**Hand-over note: visit to a rehabilitation clinic's orthopaedic workshop**

They need a motorised orthosis for hand and forearm that gives grip back to people whose fingers are paralysed. Each one is made for one wearer from a scan, and their orthotist fits it with hand tools. They expect 20 a year. The first is for a left arm.

**What it must do**
- Close the fingers round a 0.5 kg bottle, hold it and let go, on a command that doesn't need the other hand.
- Make a full fist in 10 s at most: 60° at the knuckles, 70° at the middle joints.
- Let the wrist bend through 25° while gripping, and let index and little finger spread by 5°.
- Go on and come off with the other hand alone. That hand must also be able to free the fingers if the power fails.
- Last a two-hour session with 50 full fists on one charge.

**Limits**
- 500 g at most, with as little as possible of it on the hand.
- 450 mm at most from fingertips to rear end, so that the elbow stays free.
- 7.4 V nominal on the body; IP22.

**The wearer**
- Forearm 44 mm thick behind the wrist and 62 mm thick some 130 mm further up. Both change by up to 4 mm either way with swelling and clothing.
- Finger bones from the knuckle out, in mm: index 48, 23, 19; middle 45, 25, 20; ring 37, 25, 21; little 33, 20, 18.
- The orthotist wants 12 mm of adjustment between forearm and hand.

**Our side**
We print orthopaedic parts in small runs. No mould or die is worth making for 20 a year, and one technician builds each device.

**Design reasoning**

**What the bottle asks of the fingers**

A 0.5 kg bottle weighs 4.9 N. With friction of 0.5 on both sides, the fingers must press with about 5 N in all. The longest fist pulls in about 44 mm of cord, so I look for a 50 mm stroke and a few tens of newtons. A bought 12 mm lead screw actuator gives 62 N, 80 N at peak, and runs at 6.5 mm/s without load; its gears hold 45 N without current.

**Motors on the forearm, cords to the fingers**

Motors on the back of the hand would shorten the cords, but each actuator weighs 40 g, and the hand is the limb that can't lift. Both therefore sit on the forearm. The lower one closes the fingers through four cord loops round the fingertips. The upper one lifts the knuckles through four cords and uses 41 mm of its stroke.

One motor working against return springs would be lighter. Springs strong enough to lift the knuckles would fight every grip, so only the middle and end joints are straightened by elastic, 5 by 1 mm, at about 4 N.

**A clamp that one hand can shut**

A closed cuff would have to be pulled over a limp hand, and a row of straps needs patient fingers. I use a scissor on the thumb side with a padded saddle at each of its four ends; the little finger's side stays open. The pad pivots are 134 mm apart along the arm. Opening the scissor by 12° adds about 14 mm. The narrowest gaps grow to about 49 and 66 mm, and an arm of 44 and 62 mm passes in sideways. Swollen by 4 mm, it fills the rear gap, so the hub must open further or the rear pads' edges be cut back before release.

The levers are sintered PA12, 13 mm thick at the ends and together 15.5 mm at the hub. The same shape in aluminium would turn about 67 g into 180 g and break the mass limit. The price is flex: I estimate 8 mm of give along the closing cords at 62 N, still to be tested.

**Keeping the clamp shut against the cords**

Each motor's pull passes about 43 mm from the hub and tries to open the scissor. Both at peak give 2 × 80 N × 43 mm = 6.9 N m, so the lock is sized for 8 N m. The arm's push on the pads comes on top: 8 N at each adds 8 N × 134 mm = 1.1 N m and uses up the reserve. That push must be measured, and the lock sized again if it is higher. Friction at a knob would depend on how hard a weak wearer turns it. A toothed steel bar instead drops into two steel racks every 4°. Its holding flanks are upright, so load doesn't lift it.

At 21.75 mm radius each end takes 184 N. One tooth of 0.58 by 3.5 mm then sees 91 MPa, which is easy for hardened stainless 420 and too much for PA12. The hub bolt's head is the release button.

**Crossing a wrist that must stay free**

Bare cords across the wrist would bend it before they bent a finger. Each cord runs in a slack sleeve instead, seated at both ends, which returns the pull as a push. The closing sleeves have 75 mm free for a gap that grows to 74 mm. I allow a third of the pull for their friction.

Two perforated PA12 strips, 1.2 mm thick, join forearm and hand. Over about 38 mm of free length, 15° strains them by 0.6 × 0.26 / 38 = 0.4%, before the perforations add to it. Slots at their rear give 14.5 mm of length adjustment.

**Knuckles with no room beside them**

The middle and end joints get a flat link on the little finger's side. At the knuckles the flesh between the fingers leaves no room for one. Each knuckle therefore turns in an arc slot of 25.5 mm radius above the hand, centred on the wearer's own joint.

The two cross screws stand 20° apart on that arc, which multiplies a load along the finger by up to cos 19° / sin 20° = 2.8. If the slot took a cord's whole 10 N, plain pins at a friction of 0.3 would need about 0.39 N m to move, and the cord gives 0.2 N m. Each screw therefore carries two 682ZZ ball bearings.

**Spread, lean and the thumb**

The ring finger's seat is one with the hand plate. The other three swing on 2 mm spring pins, centred by printed meander springs. Index and little finger also lean outwards; the orthotist sets that angle once on a stud and screws it fast. The thumb gets a passive splint on straps. A third motor would add another 40 g and its own cords.

**Grip at the fingertip**

62 N × 2/3 / 4 leaves 10 N a loop. On an arm of 19 mm about the index knuckle, with the tip 90 mm out, that is 2.1 N at a straight finger. The little finger's arm is only about 12 mm, and shrinks in a fist. Friction in the cord guides takes its share, and with bare guides I expect only 0.5 N a finger in the worst case. The bottle needs 4.9 / 4 = 1.2 N from each. Until a pull test shows that much in the worst case, I can't release the orthosis to a wearer. Under the fingers the closing cords therefore run in PTFE liners, etched outside and glued into the bands' guides. The bores are 1.9 mm wide, so that the loops that hold the bands pass beside the liners and don't rub on the cords. How much the liners win back isn't known yet, so I still reckon with 0.5 N. If they fall short, the lower actuator must be a stronger one, which adds mass and must still make the fist in 10 s. Levers and lock must then be strengthened to match, as the arm's push can already use up the lock's reserve. The model still has the present actuator, levers and lock.

**Supply and leads**

Fifty fists, closed and opened with both motors at 0.45 A, take 50 × 15.4 s × 0.9 A = 193 mAh. Two hours of electronics at 50 mA take 100 mAh. A two-cell pack of 7.4 V and 400 mAh covers both, even at 10 s each way: 250 + 100 = 350 mAh.

It sits with the board in a box behind the lower rear pad. The box is lacquered and has a gasket squeezed from 1.5 to 1 mm and a rubber grommet on each lead. The charging jack faces the skin, so nothing can be plugged in while the orthosis is worn. A muscle electrode in the rear lower liner gives the command. Each actuator has a five-core lead, and a distance sensor sits on the lower front pad.

**Made one at a time**

All printed pieces are laser-sintered PA12: no tooling, and each wearer's scan goes straight into the shape. The process asks for 0.3 mm a side between most sliding pieces and for the right lie in the powder. Levers and strips lie flat, so that they bend within the layers; finger slides lie on their sides, so that the arc slots come out true. Pin holes, ferrule seats and the finger bands' bores are drilled. Powder is hard to clear from long, bent tunnels, so the sleeves' liners lie in open grooves of the palm bar under a glued cover. Bar and racks are milled; straps, elastics and foam are cut flat.

**Assembly and service**

Each piece gets its inserts first, and the finger bands get their PTFE liners. In turn come the controller, the rear pads with their actuators, the finger modules, the hand, the hub, and the pads on the levers. Last the strips are screwed on and the cords threaded. One screw at the lower rod clamps all the closing cords and sets their slack. A finger module pulls off its seat with about 14 N, and the foam liners peel off. The yoke on the lower rod is held by a ring-pull pin: drawing it frees the fingers, and the cords keep their setting.

**Check against the brief**

- Bottle of 0.5 kg: not met in my worst case; to be tested. At 62 N the four fingers press with about 8 N, enough on paper; at 0.5 N each they would drop it. The thumb is steadied, not driven, so the bottle must lie against the palm.
- Command without the other hand: provided by the muscle signal; to be tested on the wearer.
- Fist in 10 s: 50 / 6.5 = 7.7 s without load; under load to be tested.
- Joint angles: the joints allow 70° at the knuckles and 80° at the middle joints; whether the cords bring every finger that far is to be tested.
- Wrist 25°: met, 30°. Spread 5°: met, 6°.
- On and off with one hand: to be tested, once the clamp opens wide enough for a swollen arm. The clamp should latch with about 5 N at a pad, but its button may need 55 N under full load.
- Release without power: to be tested; I expect 35 N on the ring.
- 50 fists in two hours: to be tested; on paper 293 of 400 mAh, at no-load speed.
- Mass: 400 g specified. My piece-by-piece estimate is 435 g before leads and cords. Both are under 500 g; to be weighed. I estimate that about 90 g of it sits on the hand.
- Length: met, about 405 mm with straight fingers and the strips at their longest.
- 7.4 V: met. IP22: to be tested.
- Arm thickness ±4 mm: met in range, ±4.6 mm in single clicks; how well the foam takes up sizes between clicks is to be tested.
- Length adjustment 12 mm: met, 14.5 mm.

Two more weak spots stay open. No equaliser shares the pull between the fingers; only the stretch of the nylon loops does. If the pull test leaves one finger short, the yoke needs an equaliser. The levers' give also exceeds the 6 mm of spare stroke. An empty fist doesn't need full force, and a held object needs less travel. But with the loops' 3 mm of stretch at 62 N, the spare is gone at about 33 N. If an empty fist takes more, the levers must be stiffer or the stroke longer.

design.py (build123d, millimetres) builds the pieces and their assembly, and ends with product, the parts list, where each made piece names the folder of its shop programs. Its other words: bodies: what moves as one, the first standing still; joins: how the copies of a body hold; joints: a tree, each at 0 in the pose drawn; stops: copies that meet at the end of a range; couples: gears, screws, belts and cables; springs: their two ends; cables: drawn only; order: each copy with the way it comes from, and how far; show: about six seconds of the product at work; stands: false if it is held, hung or bolted down; mounted: what a wall, door or bench holds; slings: cloth or cord fast to two bodies; bends: pressed aside as the other moves; yearly: how many are made in a year; spec: the ratings, loads, sizes and flows of such a product; drives: what moves each axis; tools: tool points with their payload; unit: two parts of one bought reducer or screw. Part 1 of 4:

FILE: design.py
"""Active hand and forearm orthosis for a left arm: x to the little finger, y to the elbow, z out of the back of the arm."""
import functools
import math
from typing import NamedTuple

from build123d import *


HUB_HEIGHT = 60.1
PLAY = 0.3  # a side, between sintered pieces that slide on each other
PRESS = 0.02  # interference inside the actuators, and a side on the spring pins
CLEAR = {2: 2.4, 3: 3.4, 4: 4.5, 6: 6.6}  # clearance holes
NUT_FLATS = {2: 4, 3: 5.5, 4: 7}
NUT_HEIGHT = {2: 1.6, 3: 2.4, 4: 3.2}
LOCK_NUT = 5  # height of an M4 lock nut
WASHERS = {2: (2.2, 5, 0.3), 3: (3.2, 7, 0.5)}  # bore, outside, thickness
INSERT_LENGTH, PAD_INSERT, STUD_INSERT = {2: 3, 3: 5}, 10, 4  # heat-set inserts, 1 larger than their thread

# Scissor clamp
CLAMP_FACE, LEVER_THICK, LEVER_CROWN, LEVER_EDGE = -49.5, 13, 2.5, 1  # the outer faces bow out by the crown, so the clamp is thickest at the hub
PIVOT_Y, PIVOT_Z = 67, 27
HUB_R, HUB_GROOVE_R, HUB_GROOVE_W, HUB_GROOVE_ARC, HUB_GROOVE = 26, 20.5, 4, 150, 1.5
HUB_HOLE_R, HUB_HOLE_D, HUB_CLOCK = 10.7, 2.2, 5
LEVER_BACK = [(0, 29.6), (-14, 32.7), (-30, 33.6), (-50, 33.4)]
LEVER_END, LEVER_END_R, LEVER_BAR, LEVER_WINDOW_END = 70, 6, 4.6, 46
LEVER_WEB = (10, -7, 42)  # centre and radius of the window's side at the hub
WINDOW_CORNER, WINDOW_ROOT = 1.4, 4  # the corner at the throat carries the arm's bending and is rounder than the others
LAP_R, LAP_HALF, LAP_GAP = 28.5, 13.5, 0.3
LAP = (LEVER_THICK - LEVER_CROWN - LAP_GAP) / 2  # each lever keeps half of the thickness where they cross
HUB_RANGE = (-8, 12)  # the pads are sized to the wearer for -4 to 4, which the actuators follow by swinging on their eye bolts; the rest is for putting it on, with the cords slack
HUB_DOG_R, HUB_DOG_W, HUB_DOG_HALF, HUB_DOG = 22, 3.4, 6, 2.2  # two stop dogs between the levers: radius, width, half angle, bite
JOURNAL = 29.6  # across the outer lever's two posts, on which the inner lever turns
HUB_COVER_D, HUB_COVER, HUB_COVER_GAP, HUB_COVER_RING, HUB_COVER_SINK = 50, 3.6, 0.2, 20, 2.4  # the round face towards the arm

# It clicks shut under 5 N at a pad, and some 55 N on the bolt's head let it go under full load
RATCHET_R, RATCHET_W, RATCHET_THICK, RATCHET_RELIEF, RATCHET_BOSS = (20, 23.5), 8, 3.4, 0.9, (10, 2.5)
RATCHET_PITCH, RATCHET_FILLET, RELEASE, BUTTON_RISE = 4, 0.5, 1.1, 1.4
TOOTH_RAMP, TOOTH_ROOT, BITE = 30, 2, 0.58  # degrees of the ramps, and of the roots' fall from the hub's centre; how far the teeth stand in each other
RACK_R, RACK_HALF, RACK_THICK, RACK_CLOCK = (19.6, 23.9), 23.5, 2.5, sum(HUB_RANGE) / 2
BAR_FLANKS = range(-3 * RATCHET_PITCH, 3 * RATCHET_PITCH, RATCHET_PITCH)  # degrees from the upright
RACK_FLANKS = [a + RACK_CLOCK for a in range(BAR_FLANKS.start - HUB_RANGE[1], BAR_FLANKS.stop - HUB_RANGE[0], RATCHET_PITCH)]
RATCHET_BACK = LAP - BITE + RATCHET_THICK
SPRING_D, SPRING_WIRE, SPRING_COILS, SPRING_FREE = 8, 0.7, 3, 12.5
SPRING_FITTED = LEVER_THICK + HUB_COVER_GAP + HUB_COVER_SINK - RATCHET_BACK

# Each pad turns on a spigot in its lever; a key across the spigot meets the pocket's walls at the ends of the swing
SPIGOT_D, SPIGOT, KEY_W, KEY_HALF = 7, 4, 4.4, 6.5
PAD_TAPER, PAD_SWING = 3, 8  # degrees; the rear pads swing one way only, as the cords' pull holds them on their stops


class Pad(NamedTuple):
    width: float
    length: float
    corner: float
    top: float  # flat face, above the pivot
    hollow: float  # radius of the skin side
    screw: int
    pitch: float  # of the three rows of holes
    lug: list  # sections: x, half length, bottom, top
    heel: float  # how much further lug and key reach towards the hub
    liner: float


LUG_X = CLAMP_FACE + LEVER_THICK
FRONT_PAD = Pad(62, 47, 17, 5, 70, 4, 14.5, [(LUG_X, 7, -5, 5), (-32, 8, -5, 4.8), (-26, 11.5, -3.4, 4.6), (-18, 17, -0.4, 4.4)], 0, 6)
REAR_PAD = Pad(65, 50, 17, 11, 75, 3, 16, [(LUG_X, 7, -5, 5), (-31, 8.5, -4.6, 6.8), (-25, 12.5, 3.2, 9), (-18, 17.5, 5.4, 10.4)], 4, 3)
REAR_SHIFT = 2.5  # of the rear pads from their pivots towards the hand
PAD_FLAT, PAD_THICK, PAD_RIM, PAD_HOLE_X, PAD_DECK = 17.2, 4, 2.2, 13, 1.4
LINER_INSET, LINER_HALF, LINER_CORNER = 2.5, 25, 11  # foam on the skin side, thicker at the wrist for the arm's taper
EMG_SIZE, EMG_SINK = (14, 24, 3.5), 0.5  # muscle electrode in the rear lower liner
EMG_WINDOW, EMG_SLIT = (15, 25), 3  # for the electrode and its lead
RANGER_SIZE = (16, 7.5, 3.2)

# Every cord crosses the wrist in a slack sleeve, whose crimped ferrules are glued into seats at both ends, so that its pull neither bends the wrist nor drags the clamp
SLEEVE_D, PTFE_D, FERRULE, SLEEVE_SEAT, SLEEVE_EXIT, SLEEVE_PITCH = 1.8, 1.3, (2.2, 4), 2.4, 1.5, 3.2
CLOSING_LANES = [(k - 1.5) * SLEEVE_PITCH for k in range(4)]
OPENING_LANES = [x + math.copysign(0.9, x) for x in CLOSING_LANES]  # two under each wrist strip
SLEEVE_STOP = (14, 5.5, 4)  # wide, long, high
CLOSING_STOP, OPENING_STOP = (31.5, 3.2), (-FRONT_PAD.length / 2, -2)  # the rear seats' mouths, from the front pads: y, and height over the deck
CLOSING_BOW, OPENING_BOW = Vector(19, 0, -19), 3  # free lengths of 75 and 25.5, for gaps that grow to 74 and 25 with the wrist's swing and the strips' length
KEEL_X, KEEL_END, KEEL_DEPTH = (6.5, 8.2), 4, 2.6  # the opening sleeves' seats hang under the strips and shift with them; a rib behind each runs in a groove of the pad
CORD_WELL = 10  # long, in the upper front pad's deck, behind those seats

# Linear actuator: x from the rear eye towards the hand
EYE_Y, EYE_D, EYE_RISE, EYE_R, LUG_W, CLOSED_LENGTH = 13.5, 4.25, 10.5, 4.5, 8, 102
CASE_W, CASE_HUMP, CASE_START, CASE_STEP, CASE_END = 15, 3, 5, 34, 42
TUBE, TUBE_BORE, TUBE_START, TUBE_END, CAP_THICK = 12, 10.2, 36, 96, 1.2
ROD_D, ROD_BORE, ROD_END_W, ROD_END_START = 9, 6, 7, 97.4
MOTOR_X, MOTOR_LENGTH, GEARBOX_LENGTH, MOTOR_W, MOTOR_H = 7, 15, 9, 12, 10
GEARBOX_END = MOTOR_X + MOTOR_LENGTH + GEARBOX_LENGTH
SCREW_D, SCREW_LEAD, JOURNAL_D, BEARING_D, BEARING_W, SLIDER_X, SLIDER_LENGTH = 4, 2, 3, 7, 3, 37, 4
FORCE_RATED, FORCE_PEAK, ROD_SPEED = 62, 80, 6.5
BRACKET_BACK, BRACKET_FRONT, BRACKET_HALF, BRACKET_BASE = -10, 38, 17, 3
CHEEK_IN, CHEEK_OUT, CHEEK_R = 7.8, 9.4, 5.5
CASE_DIP = 1.4  # degrees: the upper rod's eye glides on the strips, so the cords' dive presses it on the front pad and does not twist the levers
YOKE_X, YOKE_W, YOKE_TOP, YOKE_BRIDGE, YOKE_CORD = (-4, 12.6), 12, 6, 5.8, (2, -2.6)  # x from the rod's eye; the cords' hole and its height
YOKE_LEAD_IN = 4.5  # under the nose: it lifts the actuator over the front pad's edge as the rod runs out
YOKE_SCREW_X = (YOKE_BRIDGE + YOKE_X[1]) / 2
PIN_D, PIN_LENGTH, PIN_HEAD, PIN_RING, PIN_BALL = 4, 17, (6, 4.5), (16, 1.4), (1.6, 0.5)

# Wrist strips: y from the front pad's pivot
STRIP_W, STRIP_THICK, STRIP_X, STRIP_REAR, STRIP_STAGGER = 16.8, 1.2, 8.85, 39, 2
STRIP_SLOT_W, STRIP_SLOT_REAR, STRIP_TRAVEL = 4.4, 31, 14.5
PORE_SIZE, PORE_PITCH, PORE_FIRST, PORE_ROWS = (4.2, 1.4), (5.25, 2.65), -3.9, 22
BLOCK_LENGTH, BLOCK_THICK, BLOCK_SLOT = 10.5, 3.5, 9
WRIST_Y, WRIST_RANGE = -38, (-15, 15)  # the middle of the length that bends


class Finger(NamedTuple):
    knuckle: tuple
    yaw: float
    pitch: float
    roll: float
    first: float  # lengths of the three bones
    second: float
    third: float
    radius: float  # inside the shells
    foot: float  # where the arch stands on the first shell
    curl: tuple  # of the middle and end joints, degrees from straight


# Finger modules: x from the knuckle towards the tip, y to the little finger, z out of the finger's back
FINGERS = {
    "index": Finger((-35, -170, 0), -24, 10, -28, 48, 23, 19, 8.3, 32, (17, 26)),
    "middle": Finger((-14.5, -176.5, 4.5), -6.5, 11, -1, 45, 25, 20, 8.3, 32, (12, 19)),
    "ring": Finger((12.5, -176.5, 3), 2.5, 13, 1, 37, 25, 21, 7.8, 28, (9, 8)),
    "little": Finger((34, -170.5, -1), 19, 12, 40, 33, 20, 18, 7.2, 28, (17, 13)),
}
KNUCKLE_RANGE, MIDDLE_RANGE, END_RANGE = 70, 80, 40  # from straight
CLOSE_TRAVEL = 50  # the whole stroke of the lower rod, which is home at the end
TONGUE_TOP, TONGUE_THICK, TONGUE_W, TONGUE_START, TONGUE_END = 15, 2, 13, -22, 10.8
NECK_W, BOSS_X, BOSS_Z, SEAT_SCREW_X, SEAT_PAD = 7.5, (-40.6, -31.8), (9.1, 19.2), -46.8, (10, 11, 5.2)
PAD_ROOF, PAD_BAR = {"middle": -8, "ring": 10}, 3.4  # degrees by which the pads under the strips' ends fall away to the sides, and the bar between them
# The ring finger's seat is one with the hand plate. Each other seat is a fork, pinned on an eye, and swings about an axis square to the back of its finger
HINGE, HINGE_EYE, HINGE_PIN, HINGE_BORE, FORK_BOTTOM = Vector(-38, 0, 13.1), (4.8, 3.4), (2, 10), 2.3, 0.6
SPREAD = {"index": (-6, 6), "middle": (-8, 3), "little": (-6, 6)}  # 6 degrees are some 12 mm at a fingertip
# The eyes of index and little finger stand on studs, which the fitter turns about the line to the wearer's knuckle, until the side hinges lie along the finger's joints, and then screws fast
STUD_D, STUD_LENGTH, STUD_KEY = 8, 9, (2.4, 15, 1.2)  # the key that stops it: inner radius, half angle, height
STUD_ARM, STUD_ARMS, STUD_GUIDE = (7, 3.5), {"index": (-116, 14), "little": (125, 20)}, 7.5  # the plate's arms: section; angle from the seat's upright and length; place of the cord's hole
LEAN_RANGE, LEAN_SET = {"index": (0, 40), "little": (-50, 0)}, {"index": 36, "little": -48}
SNAP_SLIT, SNAP_BEAM, BARB_X, BARB = (26, 1), 1.2, -7, 0.8  # the modules snap on their tongues and pull off with about 14 N
CORD_D, CORD_HOLE, GUIDE_D, SEAT_CORD_Z = 0.5, 1.5, 3.5, 17.5
SEAT_CORD_SKEW = 33  # degrees: the cords come in from the seats' flanks, past the pins and the screws
HANGER_ANGLES, HANGER_OUT = (-50, 100), 2  # holes for the cords that the bands hang by
SLIDE_X, SLIDE_W, SLIDE_Z, SLIDE_LIP = (-14, 12), 17, (11.4, 17), 2.2
TRACK_R, TRACK_RAILS, TRACK_PLAY, FIN_THICK, FIN_BACK, FIN_WEB = 25.5, (20.7, 31.8), 0.25, 4.6, 25, 9  # arc guide about the knuckle
ROLLER_D, ROLLER_W, ROLLER_LAND = 5, 2.3, 3.4  # two ball bearings 682ZZ on each cross screw; lands in the cheeks clamp their inner rings only
ROLLER_ANGLES = (-39, -19)  # 9 mm apart for the bearings' load
ARCH_W, ARCH_ROOM, RIM_R, ROOF_IN, ROOF_R, ARCH_UNDER = 8.4, 5.2, 36.7, 32.2, 35.2, 21.5
RIM_ANGLES, ROOF_ANGLES, TAIL_LENGTH, TAIL_SCREW, ARCH_BLEND = (-48, 44), (-46, 39), 6.5, 3.4, 3.4
BAND_W, BAND_THICK, BAND_TAIL, BAND_HOLE, BAND_BAR_R, BAND_TUCK = 5, 1, 8, 2, 1.2, 5
BAND_HEM, BAND_FOLD, STITCH_D, TUCK_WALL = 4, 2.1, 1.2, 1  # the strip is folded back inside the cap, behind a wall, and sewn through it
SHELL, SHELL_START, SHELL_ANGLES, AXIS_RISE, LAND = 1.3, 17, (-62, 112), 3, 0.3
SHELL_GAP, STOP_GAP, STOP_H = 1, 0.1, 1  # the shells end short of each joint, so as not to pinch; only the stops over them meet
EAR_R, EAR_THICK, LINK_THICK, LINK_H, LINK_TAIL = 4.3, 2, 4, 9, 12
EAR_FREE = 4.8  # from the middle joint; behind that, the arch's ear is one with its shell
PIVOT_HEAD, PIVOT_SHOULDER, PIVOT_THREAD = (5, 0.8), (3, 1.4), 2.8  # shoulder screws from the skin side
BACK_EYELET_X, CAP_EYELET_X, CAP_EYELET_ANGLE, CAP_GROOVE = (1.2, 3.6), (4.5, 7.5), 130, 0.9
CORD_BAND_R, CORD_BAND_ANGLE, CORD_BAND_THICK, WIDE_BAND, WIDE_BAND_BACK, NARROW_BAND = 9.5, 38, 1.2, 9, 16, 6.6
WAIST, WAIST_R = 0.8, 20  # the narrow bands are hollowed at both edges, clear of the joints' creases
LINED_HOLE = PTFE_D + CORD_D + 0.1  # in the bands' guides: a liner for the closing cord, and beside it the loop that the band hangs by
MEANDER_LEG, MEANDER_PITCH, MEANDER_H, MEANDER_TURNS = 0.9, 1.5, 0.8, (8.5, -4, 15.5, -4, 15.5, -4, 8.5)  # long, thin legs twist with the seats' lean
MEANDER_ROOM = (12.5, 2.7)  # length and height of the seats' relief for them
MEANDER_X, MEANDER_Z, MEANDER_REACH, MEANDER_TAB = -33.4, 14, 9.5, (2, 1.6)  # tabs glued into the seats
MEANDER_PAIRS = {"index": ("index", "middle"), "middle": ("middle", "ring"), "little": ("ring", "little")}
PLATE_R, PLATE_THICK = 50, 1.8
PLATE_OUTLINE = [(13, -130.5), (13, -116), (-17, -112), (-30, -115), (-31, -122), (3, -127.5), (6, -130.5)]  # under the strips
PLATE_APEX, PLATE_STOP = (2, 24.5), Vector(0, -115, 25.9)  # mouths of the seats for the opening cords' sleeves

# Palm bar: y towards the fingers, z away from the palm
BAR_HALF, BAR_W, BAR_THICK, WING_W, WING_LENGTH = 38, 16, 1.8, 22, 32
PALM_X, PALM_Y, PALM_Z = -2.5, -155, -19
PALM_COVER, PALM_PEG, PALM_PEG_AT = 1, (2, 0.8), [(-20, 4.5), (32, -14)]  # a glued cover on the skin side shuts the channels
CHANNEL_Z, CHANNEL_D, CHANNEL_W, CHANNEL_BEND, CHANNEL_LIP = 2.2, 4, 2, 5, 2.5  # ridges with open grooves behind them, in which the sleeves' PTFE liners are laid
INLET_Y, INLET_LENGTH = -12.5, 10  # the block in which the sleeves' coils end
CHANNEL_START = INLET_Y + SLEEVE_STOP[1]
CHANNELS = {  # each outlet lies at about the x of its finger's knuckle
    "index": [(CLOSING_LANES[0], CHANNEL_START), (CLOSING_LANES[0], -2), (-33, -0.5), (-33, 8.5)],
    "middle": [(CLOSING_LANES[1], CHANNEL_START), (CLOSING_LANES[1], 0.5), (-11, 3), (-11, 9.5)],
    "ring": [(CLOSING_LANES[2], CHANNEL_START), (CLOSING_LANES[2], 0.8), (14, 2.2), (14, 9.5)],
    "little": [(CLOSING_LANES[3], CHANNEL_START), (CLOSING_LANES[3], -1.9), (35.5, -0.5), (35.5, 8)],
}

# Thumb splint: x towards the tip, z out of the thumb's back
THUMB_SECTIONS = [(0, 11, 48), (20, 15, 58), (44, 17, 58)]  # x, radius, half angle
THUMB_EYES, THUMB_RING_EYE, THUMB_BAND = [(12, 13.6, 36), (39, 16.7, 30)], 64, 2  # x, radius, angle
THUMB_WALL, THUMB_TONGUE, THUMB_RISE, THUMB_TRAVEL, THUMB_ROOT = 1.5, (11.4, 4.6), 2.9, 2, 22
THUMB_NECK, THUMB_CLIP, THUMB_RING_DROP = (9, 17, 2.2), 108, 2.5  # the neck between ring and cover: from, to, top; the ring's half angle
THUMB_JOINTS, THUMB_KINK, COVER_SIZE = (50.5, 15), (15, 14), (24, 14, 4)  # the kink: where, and by how many degrees
NAIL_SIZE, HOOP_X, HOOP_THICK = (20, 11.6, 4.6), (-1, 3), 2.4
THUMB_RING_X, THUMB_RING_R, THUMB_TIP_R, THUMB_TIP_BEND, THUMB_TIP_LENGTH = (12, 24), 12, 10.5, 16, 24

# Controller box across the rear of the lower rear pad: x towards the hand, y to the thumb side, from the board's middle
BOX_SIZE, BOX_WALL, BOX_SHIFT, BOX_SETBACK = (35, 75, 20.5), 1.6, 2.5, 46  # its floor is flush with the pad's hollow and lined, so that leaning on it loads the arm and not its ears
BOX_EAR, BOX_EAR_END, BOX_RIB = 2, 5, (3.5, 6.2)
BOARD_SIZE, BOARD_Z, BOARD_HOLES = (26, 61, 1), 16, [(9.8, -27.4), (-9.8, 27.4)]
NOTCH_Y, NOTCH_SIZE = 13.5, (2.5, 16)  # in the board's rear edge, for the wires of battery, switch and jack
POST_D, POST_RIB, PILOT_D, LID_BOSS, LID_SINK, LID_LIP = 5.4, 1.2, 1.7, 7.2, (5.4, 2.2), (1, 1.8)
GASKET, GASKET_GAP = 1.5, 1  # closed-cell foam, squeezed by a third when the lid's bosses meet the board
LID_Z = BOX_SIZE[2] + GASKET_GAP
GROMMET, GROMMET_CHEEK, GROMMET_LAP = (9, 4.5, 1), 0.8, 1  # rubber plates in slots of the walls
RIBBON_HOLE, LEAD_HOLE, LEAD_D = (4.9, 0.9), 1.6, 1.8
BATTERY_SIZE, BATTERY_Y, BATTERY_FENCE = (21, 40, 13.2), -4.3, (16, 1, 8)  # the fence keeps the pouch off the jack
SWITCH_X, SWITCH_Z, SWITCH_BUSH, SWITCH_BODY = 7.5, 8, 7, (9.5, 10)
JACK_AT, JACK_BUSH, JACK_FLANGE, JACK_LENGTH = (-2.6, 22.5), 6, (8, 1.2), 9  # the charging jack faces the skin: no plug goes in while the orthosis is worn
JACK_BORE, JACK_CAP, JACK_GRIP, JACK_TETHER = 3.7, 1, 0.25, (3, 10)  # the cap's plug is squeezed by the grip, a side
LAMPS, LAMP_D, PIPE_HEAD, PIPE_LENGTH = {"power": (10.5, 27.5), "charge": (10.5, 24)}, 2, (2.8, 0.5), 4.5


class Socket(NamedTuple):
    """Side entry: JST SH for the leads from outside, JST ACH for battery, switch and jack."""
    x: float  # of its mouth
    y: float
    facing: float  # degrees from x
    pins: int


SOCKET_PITCH, SOCKET_HEIGHT, PLUG_GRIP = 1, 2.9, 2
SOCKET_FLANK, SOCKET_REACH, SOCKET_SETBACK = 2.1, 1.1, 0.9  # the outer sockets stand on tongues of the board
MOUTH_X, MOUTH_Y = (size / 2 + SOCKET_REACH for size in BOARD_SIZE[:2])
PLUG_ROOM = BOX_SIZE[1] / 2 - BOX_WALL - MOUTH_Y  # from each of them to its wall: the plugs lie inside the box
GLAND_THICK = GROMMET[2] + 2 * GROMMET_CHEEK
OUTER_SOCKETS = {"upper": Socket(0, MOUTH_Y, 90, 5), "lower": Socket(MOUTH_X, 0, 0, 5), "muscle": Socket(MOUTH_X, -20, 0, 3), "ranger": Socket(-1, -MOUTH_Y, -90, 4)}
TIED_LEADS, TAB_LENGTH, TAB_W, TAB_TIE = ("upper", "ranger"), 8, 6, 5  # the two long leads are tied to tabs outside their grommets
SOCKETS = {**OUTER_SOCKETS, "battery": Socket(-8, NOTCH_Y, 180, 4), "switch": Socket(-8, NOTCH_Y - 6.8, 180, 2), "charge": Socket(-8, NOTCH_Y + 6.8, 180, 2)}

ARM = Pos(0, 0, HUB_HEIGHT)
FORWARD = Rot(0, 0, -90)
CLAMP = ARM * Location(Plane((CLAMP_FACE, 0, 0), x_dir=(0, 1, 0), z_dir=(1, 0, 0)))
FRONT_UPPER, REAR_UPPER = (ARM * Pos(0, y, PIVOT_Z) * Rot(PAD_TAPER, 0, 0) for y in (-PIVOT_Y, PIVOT_Y))
FRONT_LOWER, REAR_LOWER = (ARM * Pos(0, y, -PIVOT_Z) * Rot(180 - PAD_TAPER, 0, 0) for y in (-PIVOT_Y, PIVOT_Y))
PADS = [FRONT_UPPER, FRONT_LOWER, REAR_UPPER, REAR_LOWER]
DECKS = [REAR_UPPER * Pos(0, -REAR_SHIFT, REAR_PAD.top), REAR_LOWER * Pos(0, REAR_SHIFT, REAR_PAD.top)]
BRACKETS = [DECKS[0] * Pos(0, EYE_Y, EYE_RISE) * FORWARD, DECKS[1] * Pos(0, -EYE_Y, EYE_RISE) * Rot(0, 0, 90)]
TILT = Rot(0, CASE_DIP, 0)
UPPER, LOWER = CASES = [bracket * TILT for bracket in BRACKETS]
RODS = [UPPER, LOWER * Pos(CLOSE_TRAVEL, 0, 0)]
YOKE = RODS[1] * Pos(CLOSED_LENGTH, 0, 0)
STRIPS = FRONT_UPPER * Pos(0, 0, FRONT_PAD.top)
PALM = ARM * Pos(PALM_X, PALM_Y, PALM_Z - PALM_COVER) * Rot(180, 0, 0)
THUMB = ARM * Pos(-22, -85, 5) * Rot(0, 0, -134) * Rot(0, 14, 0) * Rot(84, 0, 0)
THUMB_RING = THUMB * Pos(THUMB_JOINTS[0], 0, THUMB_RISE)
KINK = Pos(THUMB_KINK[0], 0, 0) * Rot(0, THUMB_KINK[1], 0)
THUMB_TIP = THUMB_RING * KINK * Pos(THUMB_JOINTS[1], 0, 0)
BOX_ON_DECK = Pos(0, -BOX_SETBACK, -PAD_THICK) * Rot(0, 0, 90)
BOX = DECKS[1] * BOX_ON_DECK
SWITCH = BOX * Pos(SWITCH_X, BOX_SIZE[1] / 2, SWITCH_Z) * Rot(-90, 0, 0)
JACK = BOX * Pos(JACK_AT) * Rot(180, 0, 0)
MOUTHS = {n: Pos(s.x, s.y, BOARD_Z + BOARD_SIZE[2] + SOCKET_HEIGHT / 2) * Rot(0, 0, s.facing) for n, s in SOCKETS.items()}
GLANDS = {n: MOUTHS[n] * Pos(PLUG_ROOM, 0, 0) for n in OUTER_SOCKETS}  # on the walls' inner faces, x outward
GLAND_TOP = BOX_SIZE[2] - GLANDS["upper"].position.Z
EMG = DECKS[1] * Pos(0, 0, EMG_SINK - PAD_THICK)
RANGER = FRONT_LOWER * Pos(-18, 10, FRONT_PAD.top) * Rot(0, 0, 108)
KNUCKLE = {n: ARM * Pos(f.knuckle) * Rot(0, 0, f.yaw) * FORWARD * Rot(0, f.pitch, 0) * Rot(-f.roll, 0, 0) for n, f in FINGERS.items()}
MIDDLE = {n: KNUCKLE[n] * Pos(f.first, 0, AXIS_RISE) * Rot(0, f.curl[0], 0) for n, f in FINGERS.items()}
END = {n: MIDDLE[n] * Pos(f.second, 0, 0) * Rot(0, f.curl[1], 0) for n, f in FINGERS.items()}
SEAT_PADS = {n: KNUCKLE[n] * Pos(SEAT_SCREW_X, 0, TONGUE_TOP) * Rot(-roof, 0, 0) for n, roof in PAD_ROOF.items()}
STUD_END = Location(Plane(HINGE, x_dir=(0, -1, 0), z_dir=HINGE)) * Pos(0, 0, STUD_LENGTH)  # seen from its seat: z back along the stud, y up
STUD_FACES = {n: KNUCKLE[n] * STUD_END for n in LEAN_RANGE}
SLEEVE_SEATS = {"pad": FRONT_LOWER * Pos(0, CLOSING_STOP[0], FRONT_PAD.top + CLOSING_STOP[1]) * Rot(0, 0, 180), "palm": PALM * Pos(0, INLET_Y, CHANNEL_Z),
                "strips": STRIPS * Pos(0, *OPENING_STOP), "plate": ARM * Pos(PLATE_STOP) * Rot(0, 0, 180)}
LOW = (Align.CENTER, Align.CENTER, Align.MIN)
HIGH = (Align.CENTER, Align.CENTER, Align.MAX)


class Strap(NamedTuple):
    place: Location
    corners: list  # x, z of the face that lies to the right
    radii: list
    width: float
    skew: float = 0  # how far it winds along y


def lapped(line, hook, back, flare):
    """Corners of a hook strap that follows a line so far into its last run, and of the loop strap outside it, which starts so far back in the run before, with a flared tail."""
    *start, before, corner, end = (Vector(c) for c in line)
    first, last = (corner - before).normalized(), (end - corner).normalized()
    a, b = (Vector(run.Y, -run.X) * STRAP_THICK for run in (first, last))
    outer = corner + (a + b) / (1 + first.dot(last))
    bend = outer - first * back
    return [*start, before, corner, corner + last * hook], [bend - first.rotate(Axis.Z, flare) * STRAP_TAIL, bend, outer, end + b]


# Fabric straps, with their ends sewn to flats. Web and edge strap run back from the palm bar and hold it against the cords' pull
# Edge and heel strap are loop tape with a free tail, and close on hook straps of the palm bar: the harness opens, and is drawn up with one hand. The laps hold about 45 and 30 N
STRAP_THICK, STRAP_LAP, STRAP_TAIL, STITCHES = 1, 8, 10, (4, 7)
HEEL_PLACE, EDGE_PLACE = ARM * Pos(26, -133, PALM_Z) * Rot(0, 0, 146), ARM * Pos(20, -153.5, PALM_Z)
HEEL_HOOK, HEEL_LOOP = lapped([(0, 0), (20, 0), (35, -3), (62, 8.3)], 16, 11, 45)
EDGE_HOOK, EDGE_LOOP = lapped([(0, 0), (19, 0), (19, 14), (-6, 39)], 23, 8, 10)
STRAPS = {
    "back": Strap(ARM * Pos(-23.5, -94, 13.5) * FORWARD * Rot(28, 0, 0), [(-1, -0.5), (14, 4.2), (27, 4.6)], [20], 9.5),
    "web": Strap(ARM * Pos(-25, -157, PALM_Z) * Rot(0, 0, 180), [(0, 0), (21, 0), (21, 21), (1, 34)], [8, 10], 11, -41),
    "heel": Strap(HEEL_PLACE, HEEL_LOOP, [5, 26], 11),
    "heel hook": Strap(HEEL_PLACE, HEEL_HOOK, [10, 25], 11),
    "edge": Strap(EDGE_PLACE * Pos(0, 4, 0), EDGE_LOOP, [10, 13], 14, 16),
    "edge hook": Strap(EDGE_PLACE, EDGE_HOOK, [7, 12], 14, 16),
}


def polar(radius, angle):
    """A point at an angle from the upright."""
    return Vector(radius * math.sin(math.radians(angle)), radius * math.cos(math.radians(angle)))


def spot(place, x=0, y=0, z=0):
    return (place * Pos(x, y, z)).position


def way(place, x, y, z):
    return (spot(place, x, y, z) - place.position).normalized()


def block(x, y, z, mode=Mode.ADD):
    """A box between two values of x, y and z."""
    with Locations((min(x), min(y), min(z))):
        Box(abs(x[1] - x[0]), abs(y[1] - y[0]), abs(z[1] - z[0]), align=Align.MIN, mode=mode)


def about(size):
    return (-size / 2, size / 2)


def round_x(d, x, y=0, z=0, mode=Mode.ADD):
    with Locations((sum(x) / 2, y, z)):
        Cylinder(d / 2, abs(x[1] - x[0]), rotation=(0, 90, 0), mode=mode)


def round_y(d, x, y, z=0, mode=Mode.ADD):
    with Locations((x, sum(y) / 2, z)):
        Cylinder(d / 2, abs(y[1] - y[0]), rotation=(90, 0, 0), mode=mode)


def round_z(d, x, y, z, mode=Mode.ADD):
    with Locations((x, y, sum(z) / 2)):
        Cylinder(d / 2, abs(z[1] - z[0]), mode=mode)


def sector(inner, outer, start, end):
    """Part of a ring, between two angles from the upright."""
    with BuildSketch() as ring:
        with BuildLine():
            for radius in (inner, outer):
                ThreePointArc(*(polar(radius, a) for a in (start, (start + end) / 2, end)))
            for a in (start, end):
                Line(polar(inner, a), polar(outer, a))
        make_face()
    return ring.sketch


def arc_slot(radius, start, end, width):
    with BuildSketch() as slot:
        SlotArc(Edge.make_three_point_arc(*(polar(radius, a) for a in (start, (start + end) / 2, end))), width)
    return slot.sketch


def bent_line(corners, radii):
    with BuildLine() as line:
        FilletPolyline(*corners, radius=radii)
    return line.wire()


def ribbon(corners, radii, thick):
    """The side view of a strip that lies to the left of a bent line."""
    with BuildSketch() as side:
        with BuildLine():
            FilletPolyline(*corners, radius=radii)
            offset(amount=thick, side=Side.LEFT)
        make_face()
    return side.sketch


# ---------------------------------------------------------------- scissor clamp and pads

def lever_outline():
    """A hub with two trussed arms, half a turn apart."""
    throat = PIVOT_Z - LEVER_END_R
    centre = (-HUB_R - throat, 0)
    tip = (-LEVER_END, PIVOT_Z + LEVER_END_R)
    with BuildLine() as half:
        ring = CenterArc((0, 0), HUB_R, 0, 56)
        Spline(ring @ 1, *LEVER_BACK, tip, tangents=(ring % 1, (-1, 0)))
        CenterArc((-LEVER_END, PIVOT_Z), LEVER_END_R, 90, 180)
        Line((-LEVER_END, throat), (centre[0], throat))
        CenterArc(centre, throat, 0, 90)
    with BuildSketch() as window:
        with BuildLine():
            under = Spline(*[(x, y - LEVER_BAR) for x, y in (*LEVER_BACK, tip)])
            Polyline(under @ 1, (-LEVER_END, 5), (0, 5), under @ 0)
        make_face()
        with Locations(LEVER_WEB[:2]):
            Circle(LEVER_WEB[2], mode=Mode.SUBTRACT)
        with Locations(centre):
            Circle(throat + LEVER_BAR, mode=Mode.SUBTRACT)
        Rectangle(2 * LEVER_WINDOW_END, 4 * HUB_R, mode=Mode.INTERSECT)
        root, *corners = window.vertices().sort_by(Axis.Y)
        fillet(corners, WINDOW_CORNER)
        fillet(window.vertices().sort_by_distance(root)[0], WINDOW_ROOT)
    with BuildSketch() as outline:
        make_face([*half.edges(), *(e.rotate(Axis.Z, 180) for e in half.edges())])
        for turn in (0, 180):
            add(window.sketch, rotation=turn, mode=Mode.SUBTRACT)
    return outline.sketch


def tooth_root(angle, radius):
    """A point on the root of a ratchet's groove; the tips of the teeth are at z = 0."""
    return polar(radius, angle) - Vector(0, 0, radius * math.tan(math.radians(TOOTH_ROOT)))


def ratchet_grooves(angles):
    """Radial grooves, each with an upright flank and a ramp."""
    start, end = (tooth_root(0, radius) for radius in (RACK_R[0] - 1, RACK_R[1] + 1))
    with BuildSketch(Plane(start, x_dir=(1, 0, 0), z_dir=(0, -1, 0))) as section:
        Polygon((0, 0), (1 / math.tan(math.radians(TOOTH_RAMP)), 1), (0, 1), align=None)
    groove = Solid.extrude(section.sketch.face(), end - start)
    for angle in angles:
        add(groove.rotate(Axis.Z, -angle), mode=Mode.SUBTRACT)


def rack_outline(play=0):
    half = RACK_HALF + math.degrees(play / RACK_R[0])
    return sector(RACK_R[0] - play, RACK_R[1] + play, -half, half)


def pad_key(p, play=0):
    """Spigot and key of a pad; x points to the hub."""
    with BuildSketch() as key:
        Circle((SPIGOT_D + play) / 2)
        with Locations((p.heel / 2, 0)):
            SlotOverall(2 * KEY_HALF + p.heel + 2 * play, KEY_W)
    return key.sketch


def lever(outer):
    """z runs from the outer face towards the arm. The two levers cross in a half lap, and the cover on the outer one's posts keeps them together."""
    hand = 1 if outer else -1
    lap, reach = LAP + LAP_GAP * (not outer), LEVER_END + LEVER_END_R + 1
    outline = lever_outline() if outer else lever_outline().mirror(Plane.YZ)
    with BuildSketch() as posts:
        Circle(JOURNAL / 2)
        for turn in HUB_RANGE:
            Rectangle(RATCHET_W + 2 * PLAY, 2 * JOURNAL, rotation=turn, mode=Mode.SUBTRACT)
        Circle(RATCHET_BOSS[0] / 2 + 1, mode=Mode.SUBTRACT)
    with BuildSketch(Plane.XZ) as side_view:
        with BuildLine():
            bow = ThreePointArc((-reach, 0), (0, -LEVER_CROWN), (reach, 0))
            Polyline(bow @ 1, (reach, LEVER_THICK), (-reach, LEVER_THICK), bow @ 0)
        make_face()
    with BuildPart() as part:
        extrude(outline, LEVER_THICK + 1, both=True)
        extrude(side_view.sketch, 2 * HUB_R, both=True, mode=Mode.INTERSECT)
        if outer:
            for side in (-90, 90):
                groove = arc_slot(HUB_GROOVE_R, side - HUB_GROOVE_ARC / 2, side + HUB_GROOVE_ARC / 2, HUB_GROOVE_W)
                extrude(Plane.XY.offset(HUB_GROOVE - LEVER_CROWN) * groove, LEVER_THICK, dir=(0, 0, -1), mode=Mode.SUBTRACT)
        fillet([e for face in part.faces().sort_by(SortBy.AREA)[-2:] for e in face.edges()], LEVER_EDGE)
        with BuildSketch(Plane.XY.offset(lap)):
            Circle(LAP_R)
            Rectangle(2 * LAP_HALF, 3 * HUB_R)
        extrude(amount=hand * LEVER_THICK, mode=Mode.SUBTRACT)
        if outer:
            extrude(Plane.XY.offset(lap) * posts.sketch, LEVER_THICK + HUB_COVER_GAP - lap, dir=(0, 0, 1))
            with PolarLocations(HUB_HOLE_R, 4, HUB_CLOCK):
                Cylinder(HUB_HOLE_D / 2, 3 * LEVER_THICK, mode=Mode.SUBTRACT)
            for side in (-90, 90):
                extrude(Plane.XY.offset(lap) * arc_slot(HUB_DOG_R, side - HUB_DOG_HALF, side + HUB_DOG_HALF, HUB_DOG_W), LAP_GAP + HUB_DOG, dir=(0, 0, 1))
            round_z(CLEAR[6], 0, 0, (-LEVER_THICK, lap), Mode.SUBTRACT)
            round_z(RATCHET_BOSS[0] + 2 * PLAY, 0, 0, (lap - BITE - RATCHET_BOSS[1] - PLAY, lap), Mode.SUBTRACT)
            for side in (0, 180):
                extrude(Pos(0, 0, lap) * Rot(0, 0, side + RACK_CLOCK) * rack_outline(PLAY), RACK_THICK, dir=(0, 0, -1), mode=Mode.SUBTRACT)
        else:
            round_z(JOURNAL + PLAY, 0, 0, (0, LEVER_THICK), Mode.SUBTRACT)
            block(about(RATCHET_W + PLAY), about(2 * (RATCHET_R[1] + PLAY)), (0, RATCHET_BACK + RELEASE), Mode.SUBTRACT)
            half = HUB_DOG_HALF - math.degrees(PLAY / HUB_DOG_R)
            for side in (-90, 90):
                track = arc_slot(HUB_DOG_R, side - half + HUB_RANGE[0], side + half + HUB_RANGE[1], HUB_DOG_W + 2 * PLAY)
                extrude(Plane.XY.offset(lap) * track, HUB_DOG + PLAY, dir=(0, 0, 1), mode=Mode.SUBTRACT)
        for y, p in ((-PIVOT_Y, FRONT_PAD), (PIVOT_Y, REAR_PAD)):
            z = -hand * math.copysign(PIVOT_Z, y)
            lie = 180 * (y > 0) + (PAD_TAPER - PAD_SWING * (y > 0)) * z / PIVOT_Z
            round_z(CLEAR[3], y, z, (0, LEVER_THICK), Mode.SUBTRACT)
            round_z(WASHERS[3][1] + PLAY, y, z, (-LEVER_CROWN, WASHERS[3][2]), Mode.SUBTRACT)
            with BuildSketch(Pos(y, z, LEVER_THICK)):
                for swing in (-PAD_SWING, 0, PAD_SWING):
                    add(pad_key(p, PLAY), rotation=lie + swing)
            extrude(amount=-SPIGOT, mode=Mode.SUBTRACT)
    return part.part


def make_outer_lever():
    return lever(True)


def make_inner_lever():
    return lever(False)


def ratchet_bar_outline():
    with BuildSketch() as outline:
        Circle(RATCHET_R[1])
        Rectangle(RATCHET_W, 3 * RATCHET_R[1], mode=Mode.INTERSECT)
        Circle(RATCHET_BOSS[0] / 2)
        fillet([v for v in outline.vertices() if 1 < abs(v.Y) < RATCHET_BOSS[0]], 4)
    return outline.sketch


def make_ratchet_bar():
    """Lies in the inner lever and bites both racks. The hub bolt is locked in its boss: its head is the release button, and its tip guides the spring"""
    with BuildPart() as part:
        extrude(ratchet_bar_outline(), RATCHET_THICK, dir=(0, 0, -1))
        round_z(RATCHET_BOSS[0], 0, 0, (0, RATCHET_BOSS[1]))
        with BuildSketch(Plane.XZ):
            with Locations((RATCHET_BOSS[0] / 2, -RATCHET_RELIEF)):
                RectangleRounded(RATCHET_R[0] - RATCHET_BOSS[0] / 2, 2 * RATCHET_THICK, RATCHET_FILLET, align=Align.MIN)
        revolve(mode=Mode.SUBTRACT)
        round_z(6, 0, 0, (-RATCHET_THICK, RATCHET_BOSS[1]), Mode.SUBTRACT)  # M6
        ratchet_grooves([side + angle for side in (0, 180) for angle in BAR_FLANKS])
    return part.part


def make_ratchet_rack():
    """Bedded in epoxy in a pocket of the outer lever, whose ends take the torque"""
    with BuildPart() as part:
        extrude(rack_outline(), RACK_THICK, dir=(0, 0, -1))
        ratchet_grooves(RACK_FLANKS)
    return part.part


def make_ratchet_spring():
    return sleeve(SPRING_D - 2 * SPRING_WIRE, SPRING_D, (0, SPRING_FITTED))


def make_hub_cover():
    """The round face towards the arm; it seats the ratchet's spring."""
    with BuildPart() as part:
        Cylinder(HUB_COVER_D / 2, HUB_COVER, align=LOW)
        fillet(part.edges().group_by(Axis.Z)[-1], HUB_COVER - 1)
        with Locations((0, 0, HUB_COVER + 0.4)):
            Torus(HUB_COVER_RING, 0.9, mode=Mode.SUBTRACT)
        round_z(SPRING_D + 2 * PLAY, 0, 0, (0, HUB_COVER_SINK), Mode.SUBTRACT)
        round_z(HUB_HOLE_D, 0, 0, (0, HUB_COVER), Mode.SUBTRACT)
        with Locations((0, 0, HUB_COVER)), PolarLocations(HUB_HOLE_R, 2, HUB_CLOCK):
            CounterBoreHole(1.6, 3, HUB_COVER_SINK)
    return part.part


def sleeve_seats(place, lanes):
    """Sockets for the sleeves' ferrules, each with a hole for the cord. The origin is between their mouths, and y points in."""
    with Locations(place):
        for x in lanes:
            round_y(SLEEVE_SEAT, x, (0, FERRULE[1]), mode=Mode.SUBTRACT)
            round_y(SLEEVE_EXIT, x, (0, SLEEVE_STOP[1] + 1), mode=Mode.SUBTRACT)


def make_sleeve_ferrule():
    """The origin is its mouth."""
    with BuildPart() as part:
        add(sleeve(PTFE_D, FERRULE[0], (-FERRULE[1], 0)))
        round_z(SLEEVE_D, 0, 0, (0.3 - FERRULE[1], 0), Mode.SUBTRACT)
    return part.part


def pad(p, hubward, shift=0):
    """A saddle with a flat deck and six holes; its lug turns on a lever's end. The origin is on the pivot."""
    axis = p.top - PAD_THICK - p.hollow
    edge = p.width / 2 + 0.5
    low = axis + math.sqrt(p.hollow**2 - edge**2)
    with BuildPart() as part:
        with BuildSketch(Plane.XZ):
            with BuildLine():
                Line((-PAD_FLAT, p.top), (PAD_FLAT, p.top))
                ThreePointArc((-edge, low), (0, axis + p.hollow), (edge, low))
                for s in (-1, 1):
                    RadiusArc((s * PAD_FLAT, p.top), (s * edge, low + PAD_RIM), s * 45)
                    Line((s * edge, low + PAD_RIM), (s * edge, low))
            make_face()
        extrude(amount=p.length, both=True)
        with BuildSketch(Pos(0, shift)):
            RectangleRounded(p.width, p.length, p.corner)
        extrude(amount=p.width, both=True, mode=Mode.INTERSECT)
        for x, half, bottom, top in p.lug:
            heel = p.heel / 2 * (x < -p.width / 3)
            with BuildSketch(Plane.YZ.offset(x)):
                with Locations((hubward * heel, (bottom + top) / 2)):
                    Ellipse(half + heel, (top - bottom) / 2)
        loft()
        extrude(Plane.YZ.offset(LUG_X) * Rot(0, 0, 90 - 90 * hubward) * pad_key(p), SPIGOT, dir=(-1, 0, 0))
        round_x(4, (LUG_X - SPIGOT, LUG_X - SPIGOT + PAD_INSERT), mode=Mode.SUBTRACT)
        with BuildSketch(Pos(0, shift, p.top)):
            with GridLocations(2 * PAD_HOLE_X, p.pitch, 2, 3):
                Circle(CLEAR[p.screw] / 2)
        extrude(amount=-2 * PAD_THICK, mode=Mode.SUBTRACT)
        with BuildSketch(Pos(0, shift, p.top - PAD_DECK)):  # nut pockets
            with GridLocations(2 * PAD_HOLE_X, p.pitch, 2, 3):
                RegularPolygon((NUT_FLATS[p.screw] + PLAY) / 2, 6, major_radius=False, rotation=30)
        extrude(amount=-2 * PAD_THICK, mode=Mode.SUBTRACT)
    return part.part


def make_front_pad():
    """The upper one. A notch and two grooves take the strips' keels, and the opening cords drop between the strips into a well"""
    edge, top, wide = OPENING_STOP[0], FRONT_PAD.top, 2 * (KEEL_X[1] + PLAY)
    notch, floor = edge + SLEEVE_STOP[1] + PLAY, top - KEEL_DEPTH - PLAY
    with BuildPart() as part:
        add(pad(FRONT_PAD, 1))
        block(about(wide), (edge, notch), (top - 2 * PAD_THICK, top), Mode.SUBTRACT)
        block(about(wide), (notch, notch + CORD_WELL), (floor, top), Mode.SUBTRACT)
        for s in (-1, 1):
            block((s * (KEEL_X[0] - PLAY), s * wide / 2), (notch, KEEL_END + PLAY), (floor, top), Mode.SUBTRACT)
    return part.part


def make_lower_front_pad():
    """A lug on its edge seats the closing cords' sleeves in line with the rod"""
    y, high = CLOSING_STOP
    edge, back, half = FRONT_PAD.length / 2, y - SLEEVE_STOP[1] - 0.5, SLEEVE_STOP[2] / 2
    with BuildPart() as part:
        add(pad(FRONT_PAD, -1))
        with BuildSketch(Plane.YZ * Pos(0, FRONT_PAD.top)):
            with BuildLine():
                FilletPolyline((back - 6, -3), (edge + 1, -3), (y, high - half - 0.8), (y, high + half), (back, high + half), (back, high - half), (back - 6, -0.5), radius=0.6, close=True)
            make_face()
        extrude(amount=SLEEVE_STOP[0] / 2, both=True)
        sleeve_seats(FRONT_LOWER.inverse() * SLEEVE_SEATS["pad"], CLOSING_LANES)
    return part.part


def make_upper_rear_pad():
    return pad(REAR_PAD, -1, -REAR_SHIFT)


def make_lower_rear_pad():
    with BuildPart() as part:
        add(pad(REAR_PAD, 1, REAR_SHIFT))
        with Locations((0, REAR_SHIFT, REAR_PAD.top - PAD_THICK + EMG_SINK)):
            Box(EMG_SIZE[0] + 2 * PLAY, EMG_SIZE[1] + 2 * PLAY, PAD_THICK, align=HIGH, mode=Mode.SUBTRACT)
    return part.part


def liner(p, window=False):
    """The origin is the crown of the pad's hollow."""
    half = math.degrees(LINER_HALF / p.hollow)
    length = p.length - 2 * LINER_INSET
    with BuildPart() as part:
        extrude(Plane.XZ * Pos(0, -p.hollow) * sector(p.hollow - p.liner, p.hollow, -half, half), length / 2, both=True)
        fillet([e for e in part.edges() if abs(e.length - p.liner) < 0.01], LINER_CORNER)
        if window:
            block(about(EMG_WINDOW[0]), about(EMG_WINDOW[1]), about(4 * p.liner), Mode.SUBTRACT)
            block(about(EMG_SLIT), (-length, 0), about(4 * p.liner), Mode.SUBTRACT)
    return part.part


def make_front_liner():
    return liner(FRONT_PAD)


def make_rear_liner():
    return liner(REAR_PAD)


def make_electrode_liner():
    return liner(REAR_PAD, window=True)

def make_bracket():
    """A slotted foot with two triangular cheeks; the cords pull its slots' ends against the rear screws. The origin is the actuator's rear eye."""
    deck = BRACKET_BASE - EYE_RISE
    with BuildPart() as part:
        with BuildSketch(Plane.XY.offset(-EYE_RISE)) as foot:
            with Locations((BRACKET_BACK, 0)):
                Rectangle(BRACKET_FRONT - BRACKET_BACK, 2 * BRACKET_HALF, align=(Align.MIN, Align.CENTER))
            fillet(foot.vertices().group_by(Axis.X)[-1], 7)
            fillet(foot.vertices().group_by(Axis.X)[0], 3)
            with Locations((EYE_Y, PAD_HOLE_X), (EYE_Y, -PAD_HOLE_X)):
                SlotCenterToCenter(2 * REAR_PAD.pitch, CLEAR[3], mode=Mode.SUBTRACT)
        extrude(amount=BRACKET_BASE)
        with BuildSketch() as cheek:
            with BuildLine():
                crown = CenterArc((0, 0), CHEEK_R, 70, 110)
                Polyline(crown @ 1, (-CHEEK_R, deck), (BRACKET_FRONT - 2, deck), crown @ 0)
            make_face()
            with BuildLine():
                FilletPolyline((5.5, deck + 1.2), (25, deck + 1.2), (5.5, 1.2), radius=1.2, close=True)
            make_face(mode=Mode.SUBTRACT)
        for s in (-1, 1):
            extrude(Plane.XZ.offset(s * CHEEK_IN) * cheek.sketch, CHEEK_OUT - CHEEK_IN, dir=(0, -s, 0))
            round_y(2 * EYE_R, 0, (s * LUG_W / 2, s * CHEEK_IN))
        with Locations(TILT):
            block((CASE_START - PLAY, CASE_END), about(2 * CHEEK_IN), (-CASE_W / 2, 0), Mode.SUBTRACT)  # the actuator's bed
        round_y(CLEAR[4], 0, about(2 * CHEEK_OUT), mode=Mode.SUBTRACT)
    return part.part


# ---------------------------------------------------------------- linear actuator, bought

def make_actuator_housing():
    half = CASE_W / 2
    with BuildPart() as part:
        block((CASE_START, CASE_END), about(CASE_W), about(CASE_W))
        block((CASE_START, CASE_STEP), about(CASE_W), (0, half + CASE_HUMP))
        fillet(part.edges().filter_by(Axis.X), 1)
        block((0, CASE_START), about(LUG_W), about(2 * EYE_R))
        round_y(2 * EYE_R, 0, about(LUG_W))
        round_y(EYE_D, 0, about(LUG_W), mode=Mode.SUBTRACT)
        block((MOTOR_X, GEARBOX_END), about(MOTOR_W), about(MOTOR_H), Mode.SUBTRACT)
        block((MOTOR_X, GEARBOX_END), about(MOTOR_W - 2), (0, half + CASE_HUMP - 1.2), Mode.SUBTRACT)
        add(make_actuator_board(), mode=Mode.SUBTRACT)
        round_x(JOURNAL_D + 2.4, (GEARBOX_END, TUBE_START), mode=Mode.SUBTRACT)
        round_x(BEARING_D - PRESS, (TUBE_START - BEARING_W, TUBE_START), mode=Mode.SUBTRACT)
        block((TUBE_START, CASE_END), about(TUBE - PRESS), about(TUBE - PRESS), Mode.SUBTRACT)
        block((CASE_START, MOTOR_X), about(6), (half - 1, half + 1), Mode.SUBTRACT)
        for x in (CASE_START + 2, CASE_STEP - 2):  # heads of the screws that shut the case
            round_y(2.6, x, (half - 0.6, half), half + 0.8, Mode.SUBTRACT)
        for x, top in (((CASE_START, CASE_STEP), half + CASE_HUMP), ((CASE_STEP, CASE_END), half)):  # seam of its two halves
            block(x, about(0.3), (top - 0.2, top), Mode.SUBTRACT)
    return part.part


def make_actuator_tube():
    with BuildPart() as part:
        with BuildSketch(Plane.YZ.offset(TUBE_START)):
            RectangleRounded(TUBE, TUBE, 0.6)
            Rectangle(TUBE_BORE, TUBE_BORE, mode=Mode.SUBTRACT)
        extrude(amount=TUBE_END - TUBE_START)
        round_y(2.6, TUBE_END - 3.2, about(TUBE), mode=Mode.SUBTRACT)
    return part.part


def make_actuator_cap():
    with BuildPart() as part:
        block((TUBE_END, TUBE_END + CAP_THICK), about(TUBE), about(TUBE))
        block((TUBE_END - 4.8, TUBE_END), about(TUBE_BORE + PRESS), about(TUBE_BORE + PRESS))
        round_x(ROD_D + 0.1, (TUBE_START, CLOSED_LENGTH), mode=Mode.SUBTRACT)
    return part.part


def make_actuator_motor():
    with BuildPart() as part:
        with BuildSketch(Plane.YZ.offset(MOTOR_X)):
            Circle(MOTOR_W / 2)
            Rectangle(MOTOR_W, MOTOR_H, mode=Mode.INTERSECT)
        extrude(amount=MOTOR_LENGTH)
    return part.part


def make_actuator_gearbox():
    """Three brass plates on two pillars, with the spur stages between them."""
    x = MOTOR_X + MOTOR_LENGTH
    with BuildPart() as part:
        for plate in (0, 4.1, 8.2):
            block((x + plate, x + plate + 0.8), about(MOTOR_W), about(MOTOR_H))
        for s in (-1, 1):
            round_x(2, (x, x + GEARBOX_LENGTH), s * 4.6, s * 3.6)
            round_x(1, (x, x + GEARBOX_LENGTH), s * 2.6, -s * 1.8)
            for stage in (2, 6):
                round_x(5.6, (x + stage + s * 0.7, x + stage + s * 0.7 + 0.8), s * 2.6, -s * 1.8)
    return part.part


def make_actuator_bearing():
    with BuildPart() as part:
        round_x(BEARING_D, (TUBE_START - BEARING_W, TUBE_START))
        round_x(BEARING_D + 1.1, (TUBE_START, TUBE_START + 0.6))
        round_x(JOURNAL_D + 0.04, (0, CASE_END), mode=Mode.SUBTRACT)
    return part.part


def make_actuator_board():
    with BuildPart() as part:
        block((MOTOR_X, GEARBOX_END), about(MOTOR_W), (MOTOR_H / 2 + 0.8, MOTOR_H / 2 + 1.6))
    return part.part


def make_actuator_track():
    """The strip potentiometer."""
    with BuildPart() as part:
        block((SLIDER_X, TUBE_END - 4.8), about(5), (TUBE_BORE / 2 - 0.4, TUBE_BORE / 2))
    return part.part


def make_actuator_screw():
    with BuildPart() as part:
        round_x(JOURNAL_D + 2, (GEARBOX_END + 0.05, TUBE_START - BEARING_W - 0.05))  # coupling
        round_x(JOURNAL_D, (GEARBOX_END + 0.05, SLIDER_X))
        round_x(SCREW_D, (TUBE_START + 0.65, TUBE_END - 3))
    return part.part


def make_actuator_nut():
    with BuildPart() as part:
        block((SLIDER_X, SLIDER_X + SLIDER_LENGTH), about(TUBE_BORE - 0.1), about(TUBE_BORE - 0.1))
        block((SLIDER_X, SLIDER_X + SLIDER_LENGTH), about(5.2), (TUBE_BORE / 2 - 0.45, TUBE_BORE), Mode.SUBTRACT)
        round_x(ROD_BORE + PRESS, (SLIDER_X, SLIDER_X + SLIDER_LENGTH + 4))
        round_x(SCREW_D + 0.1, (0, TUBE_END), mode=Mode.SUBTRACT)
    return part.part


def make_actuator_rod():
    with BuildPart() as part:
        round_x(ROD_D, (SLIDER_X + SLIDER_LENGTH, ROD_END_START))
        round_x(ROD_BORE, (0, ROD_END_START), mode=Mode.SUBTRACT)
    return part.part


def make_actuator_eye():
    with BuildPart() as part:
        block((ROD_END_START, CLOSED_LENGTH), about(ROD_END_W), about(2 * EYE_R))
        round_y(2 * EYE_R, CLOSED_LENGTH, about(ROD_END_W))
        round_x(ROD_BORE + PRESS, (ROD_END_START - 4, ROD_END_START))
        round_y(EYE_D, CLOSED_LENGTH, about(ROD_END_W), mode=Mode.SUBTRACT)
    return part.part


def make_cord_yoke():
    """Fits over the lower rod's eye. The closing cords run through its bridge, up behind it and under the clamp screw"""
    with BuildPart() as part:
        block(YOKE_X, about(YOKE_W), (-EYE_R, YOKE_TOP))
        chamfer(part.edges().group_by(Axis.X)[-1].sort_by(Axis.Z)[0], YOKE_LEAD_IN)
        fillet(part.edges().filter_by(Axis.X), 1.2)
        block((YOKE_X[0], YOKE_BRIDGE), about(ROD_END_W + PLAY), (-EYE_R, EYE_R + 0.1), Mode.SUBTRACT)
        block((YOKE_BRIDGE - YOKE_CORD[0], YOKE_BRIDGE), about(2 * YOKE_CORD[0]), (0, YOKE_TOP), Mode.SUBTRACT)
        round_x(YOKE_CORD[0], (YOKE_BRIDGE, YOKE_X[1]), 0, YOKE_CORD[1], Mode.SUBTRACT)
        round_y(EYE_D, 0, about(YOKE_W), mode=Mode.SUBTRACT)
        round_z(4, YOKE_SCREW_X, 0, (YOKE_TOP - INSERT_LENGTH[3] - 1.2, YOKE_TOP), Mode.SUBTRACT)
    return part.part


def make_release_pin():
    """One finger in its ring draws it, with about 35 N at full grip. The yoke then leaves the rod without power, and the cords keep their setting."""
    with BuildPart() as part:
        Cylinder(PIN_D / 2, PIN_LENGTH, align=HIGH)
        chamfer(part.edges().sort_by(Axis.Z)[0], 0.5)
        Cylinder(PIN_HEAD[0] / 2, PIN_HEAD[1], align=LOW)
        with Locations((PIN_D / 2 + PIN_BALL[1] - PIN_BALL[0] / 2, 0, -YOKE_W - PIN_BALL[0] / 2)):
            Sphere(PIN_BALL[0] / 2)
        with Locations((0, 0, (PIN_HEAD[1] + PIN_RING[0]) / 2)):
            Torus(PIN_RING[0] / 2, PIN_RING[1] / 2, rotation=(90, 0, 0))
    return part.part


# ---------------------------------------------------------------- wrist strips and knuckle row

def end_block(name):
    """Where the strip's end block lies on the pad behind the middle or ring finger, in line with its strip."""
    pad = SEAT_PADS[name]
    return pad * Rot(0, 0, -FINGERS[name].yaw) * Pos(0, math.copysign(STRIP_X, PAD_ROOF[name]) - pad.position.X, 0)


def wrist_strip(name, side, stagger):
    """Flat and slotted on the pad, then perforated and sweeping down to a block with a cross slot. A keel under it seats two of the opening sleeves."""
    x, free = side * STRIP_X, -FRONT_PAD.length / 2
    end = STRIPS.inverse() * end_block(name)
    start, stop = Vector(x, free, STRIP_THICK / 2), spot(end, -BLOCK_LENGTH / 2 + 0.5, 0, STRIP_THICK / 2 + 0.3)
    spine = Edge.make_spline([start, stop], [Vector(0, -1, 0), way(end, 1, 0, 0)])
    with BuildPart() as part:
        block((x - STRIP_W / 2, x + STRIP_W / 2), (free, STRIP_REAR - stagger), (0, STRIP_THICK))
        for t in (0, 0.25, 0.5, 0.75, 1):
            twist = t * t * (3 - 2 * t)
            across = Vector(1, 0, 0) * (1 - twist) + way(end, 0, 1, 0) * twist
            along = spine % t
            with BuildSketch(Plane(spine @ t, x_dir=across - along * across.dot(along), z_dir=along)):
                Rectangle(STRIP_W, STRIP_THICK)
        loft()
        with BuildSketch():
            with Locations(*[(x + s * (PAD_HOLE_X - STRIP_X), STRIP_SLOT_REAR / 2 - stagger) for s in (-1, 1)]):
                SlotCenterToCenter(STRIP_SLOT_REAR, STRIP_SLOT_W, rotation=90)
            for row in range(PORE_ROWS - round(stagger / PORE_PITCH[1])):
                y = PORE_FIRST - stagger - row * PORE_PITCH[1]
                centre = spine @ min(max((y - free) / (stop.Y - free), 0), 1)
                with Locations(*[(centre.X + k * PORE_PITCH[0], y) for k in (-1, 0, 1)]):
                    SlotOverall(*PORE_SIZE)
        extrude(amount=STRIP_W, both=True, mode=Mode.SUBTRACT)
        add(end * strip_block())
        block((x - side * STRIP_W / 2, side * KEEL_X[1]), (free, free + SLEEVE_STOP[1]), (-SLEEVE_STOP[2], 0))
        block([side * k for k in KEEL_X], (free, KEEL_END), (-KEEL_DEPTH, 0))
        sleeve_seats(STRIPS.inverse() * SLEEVE_SEATS["strips"], [lane for lane in OPENING_LANES if lane * side > 0])
    return part.part
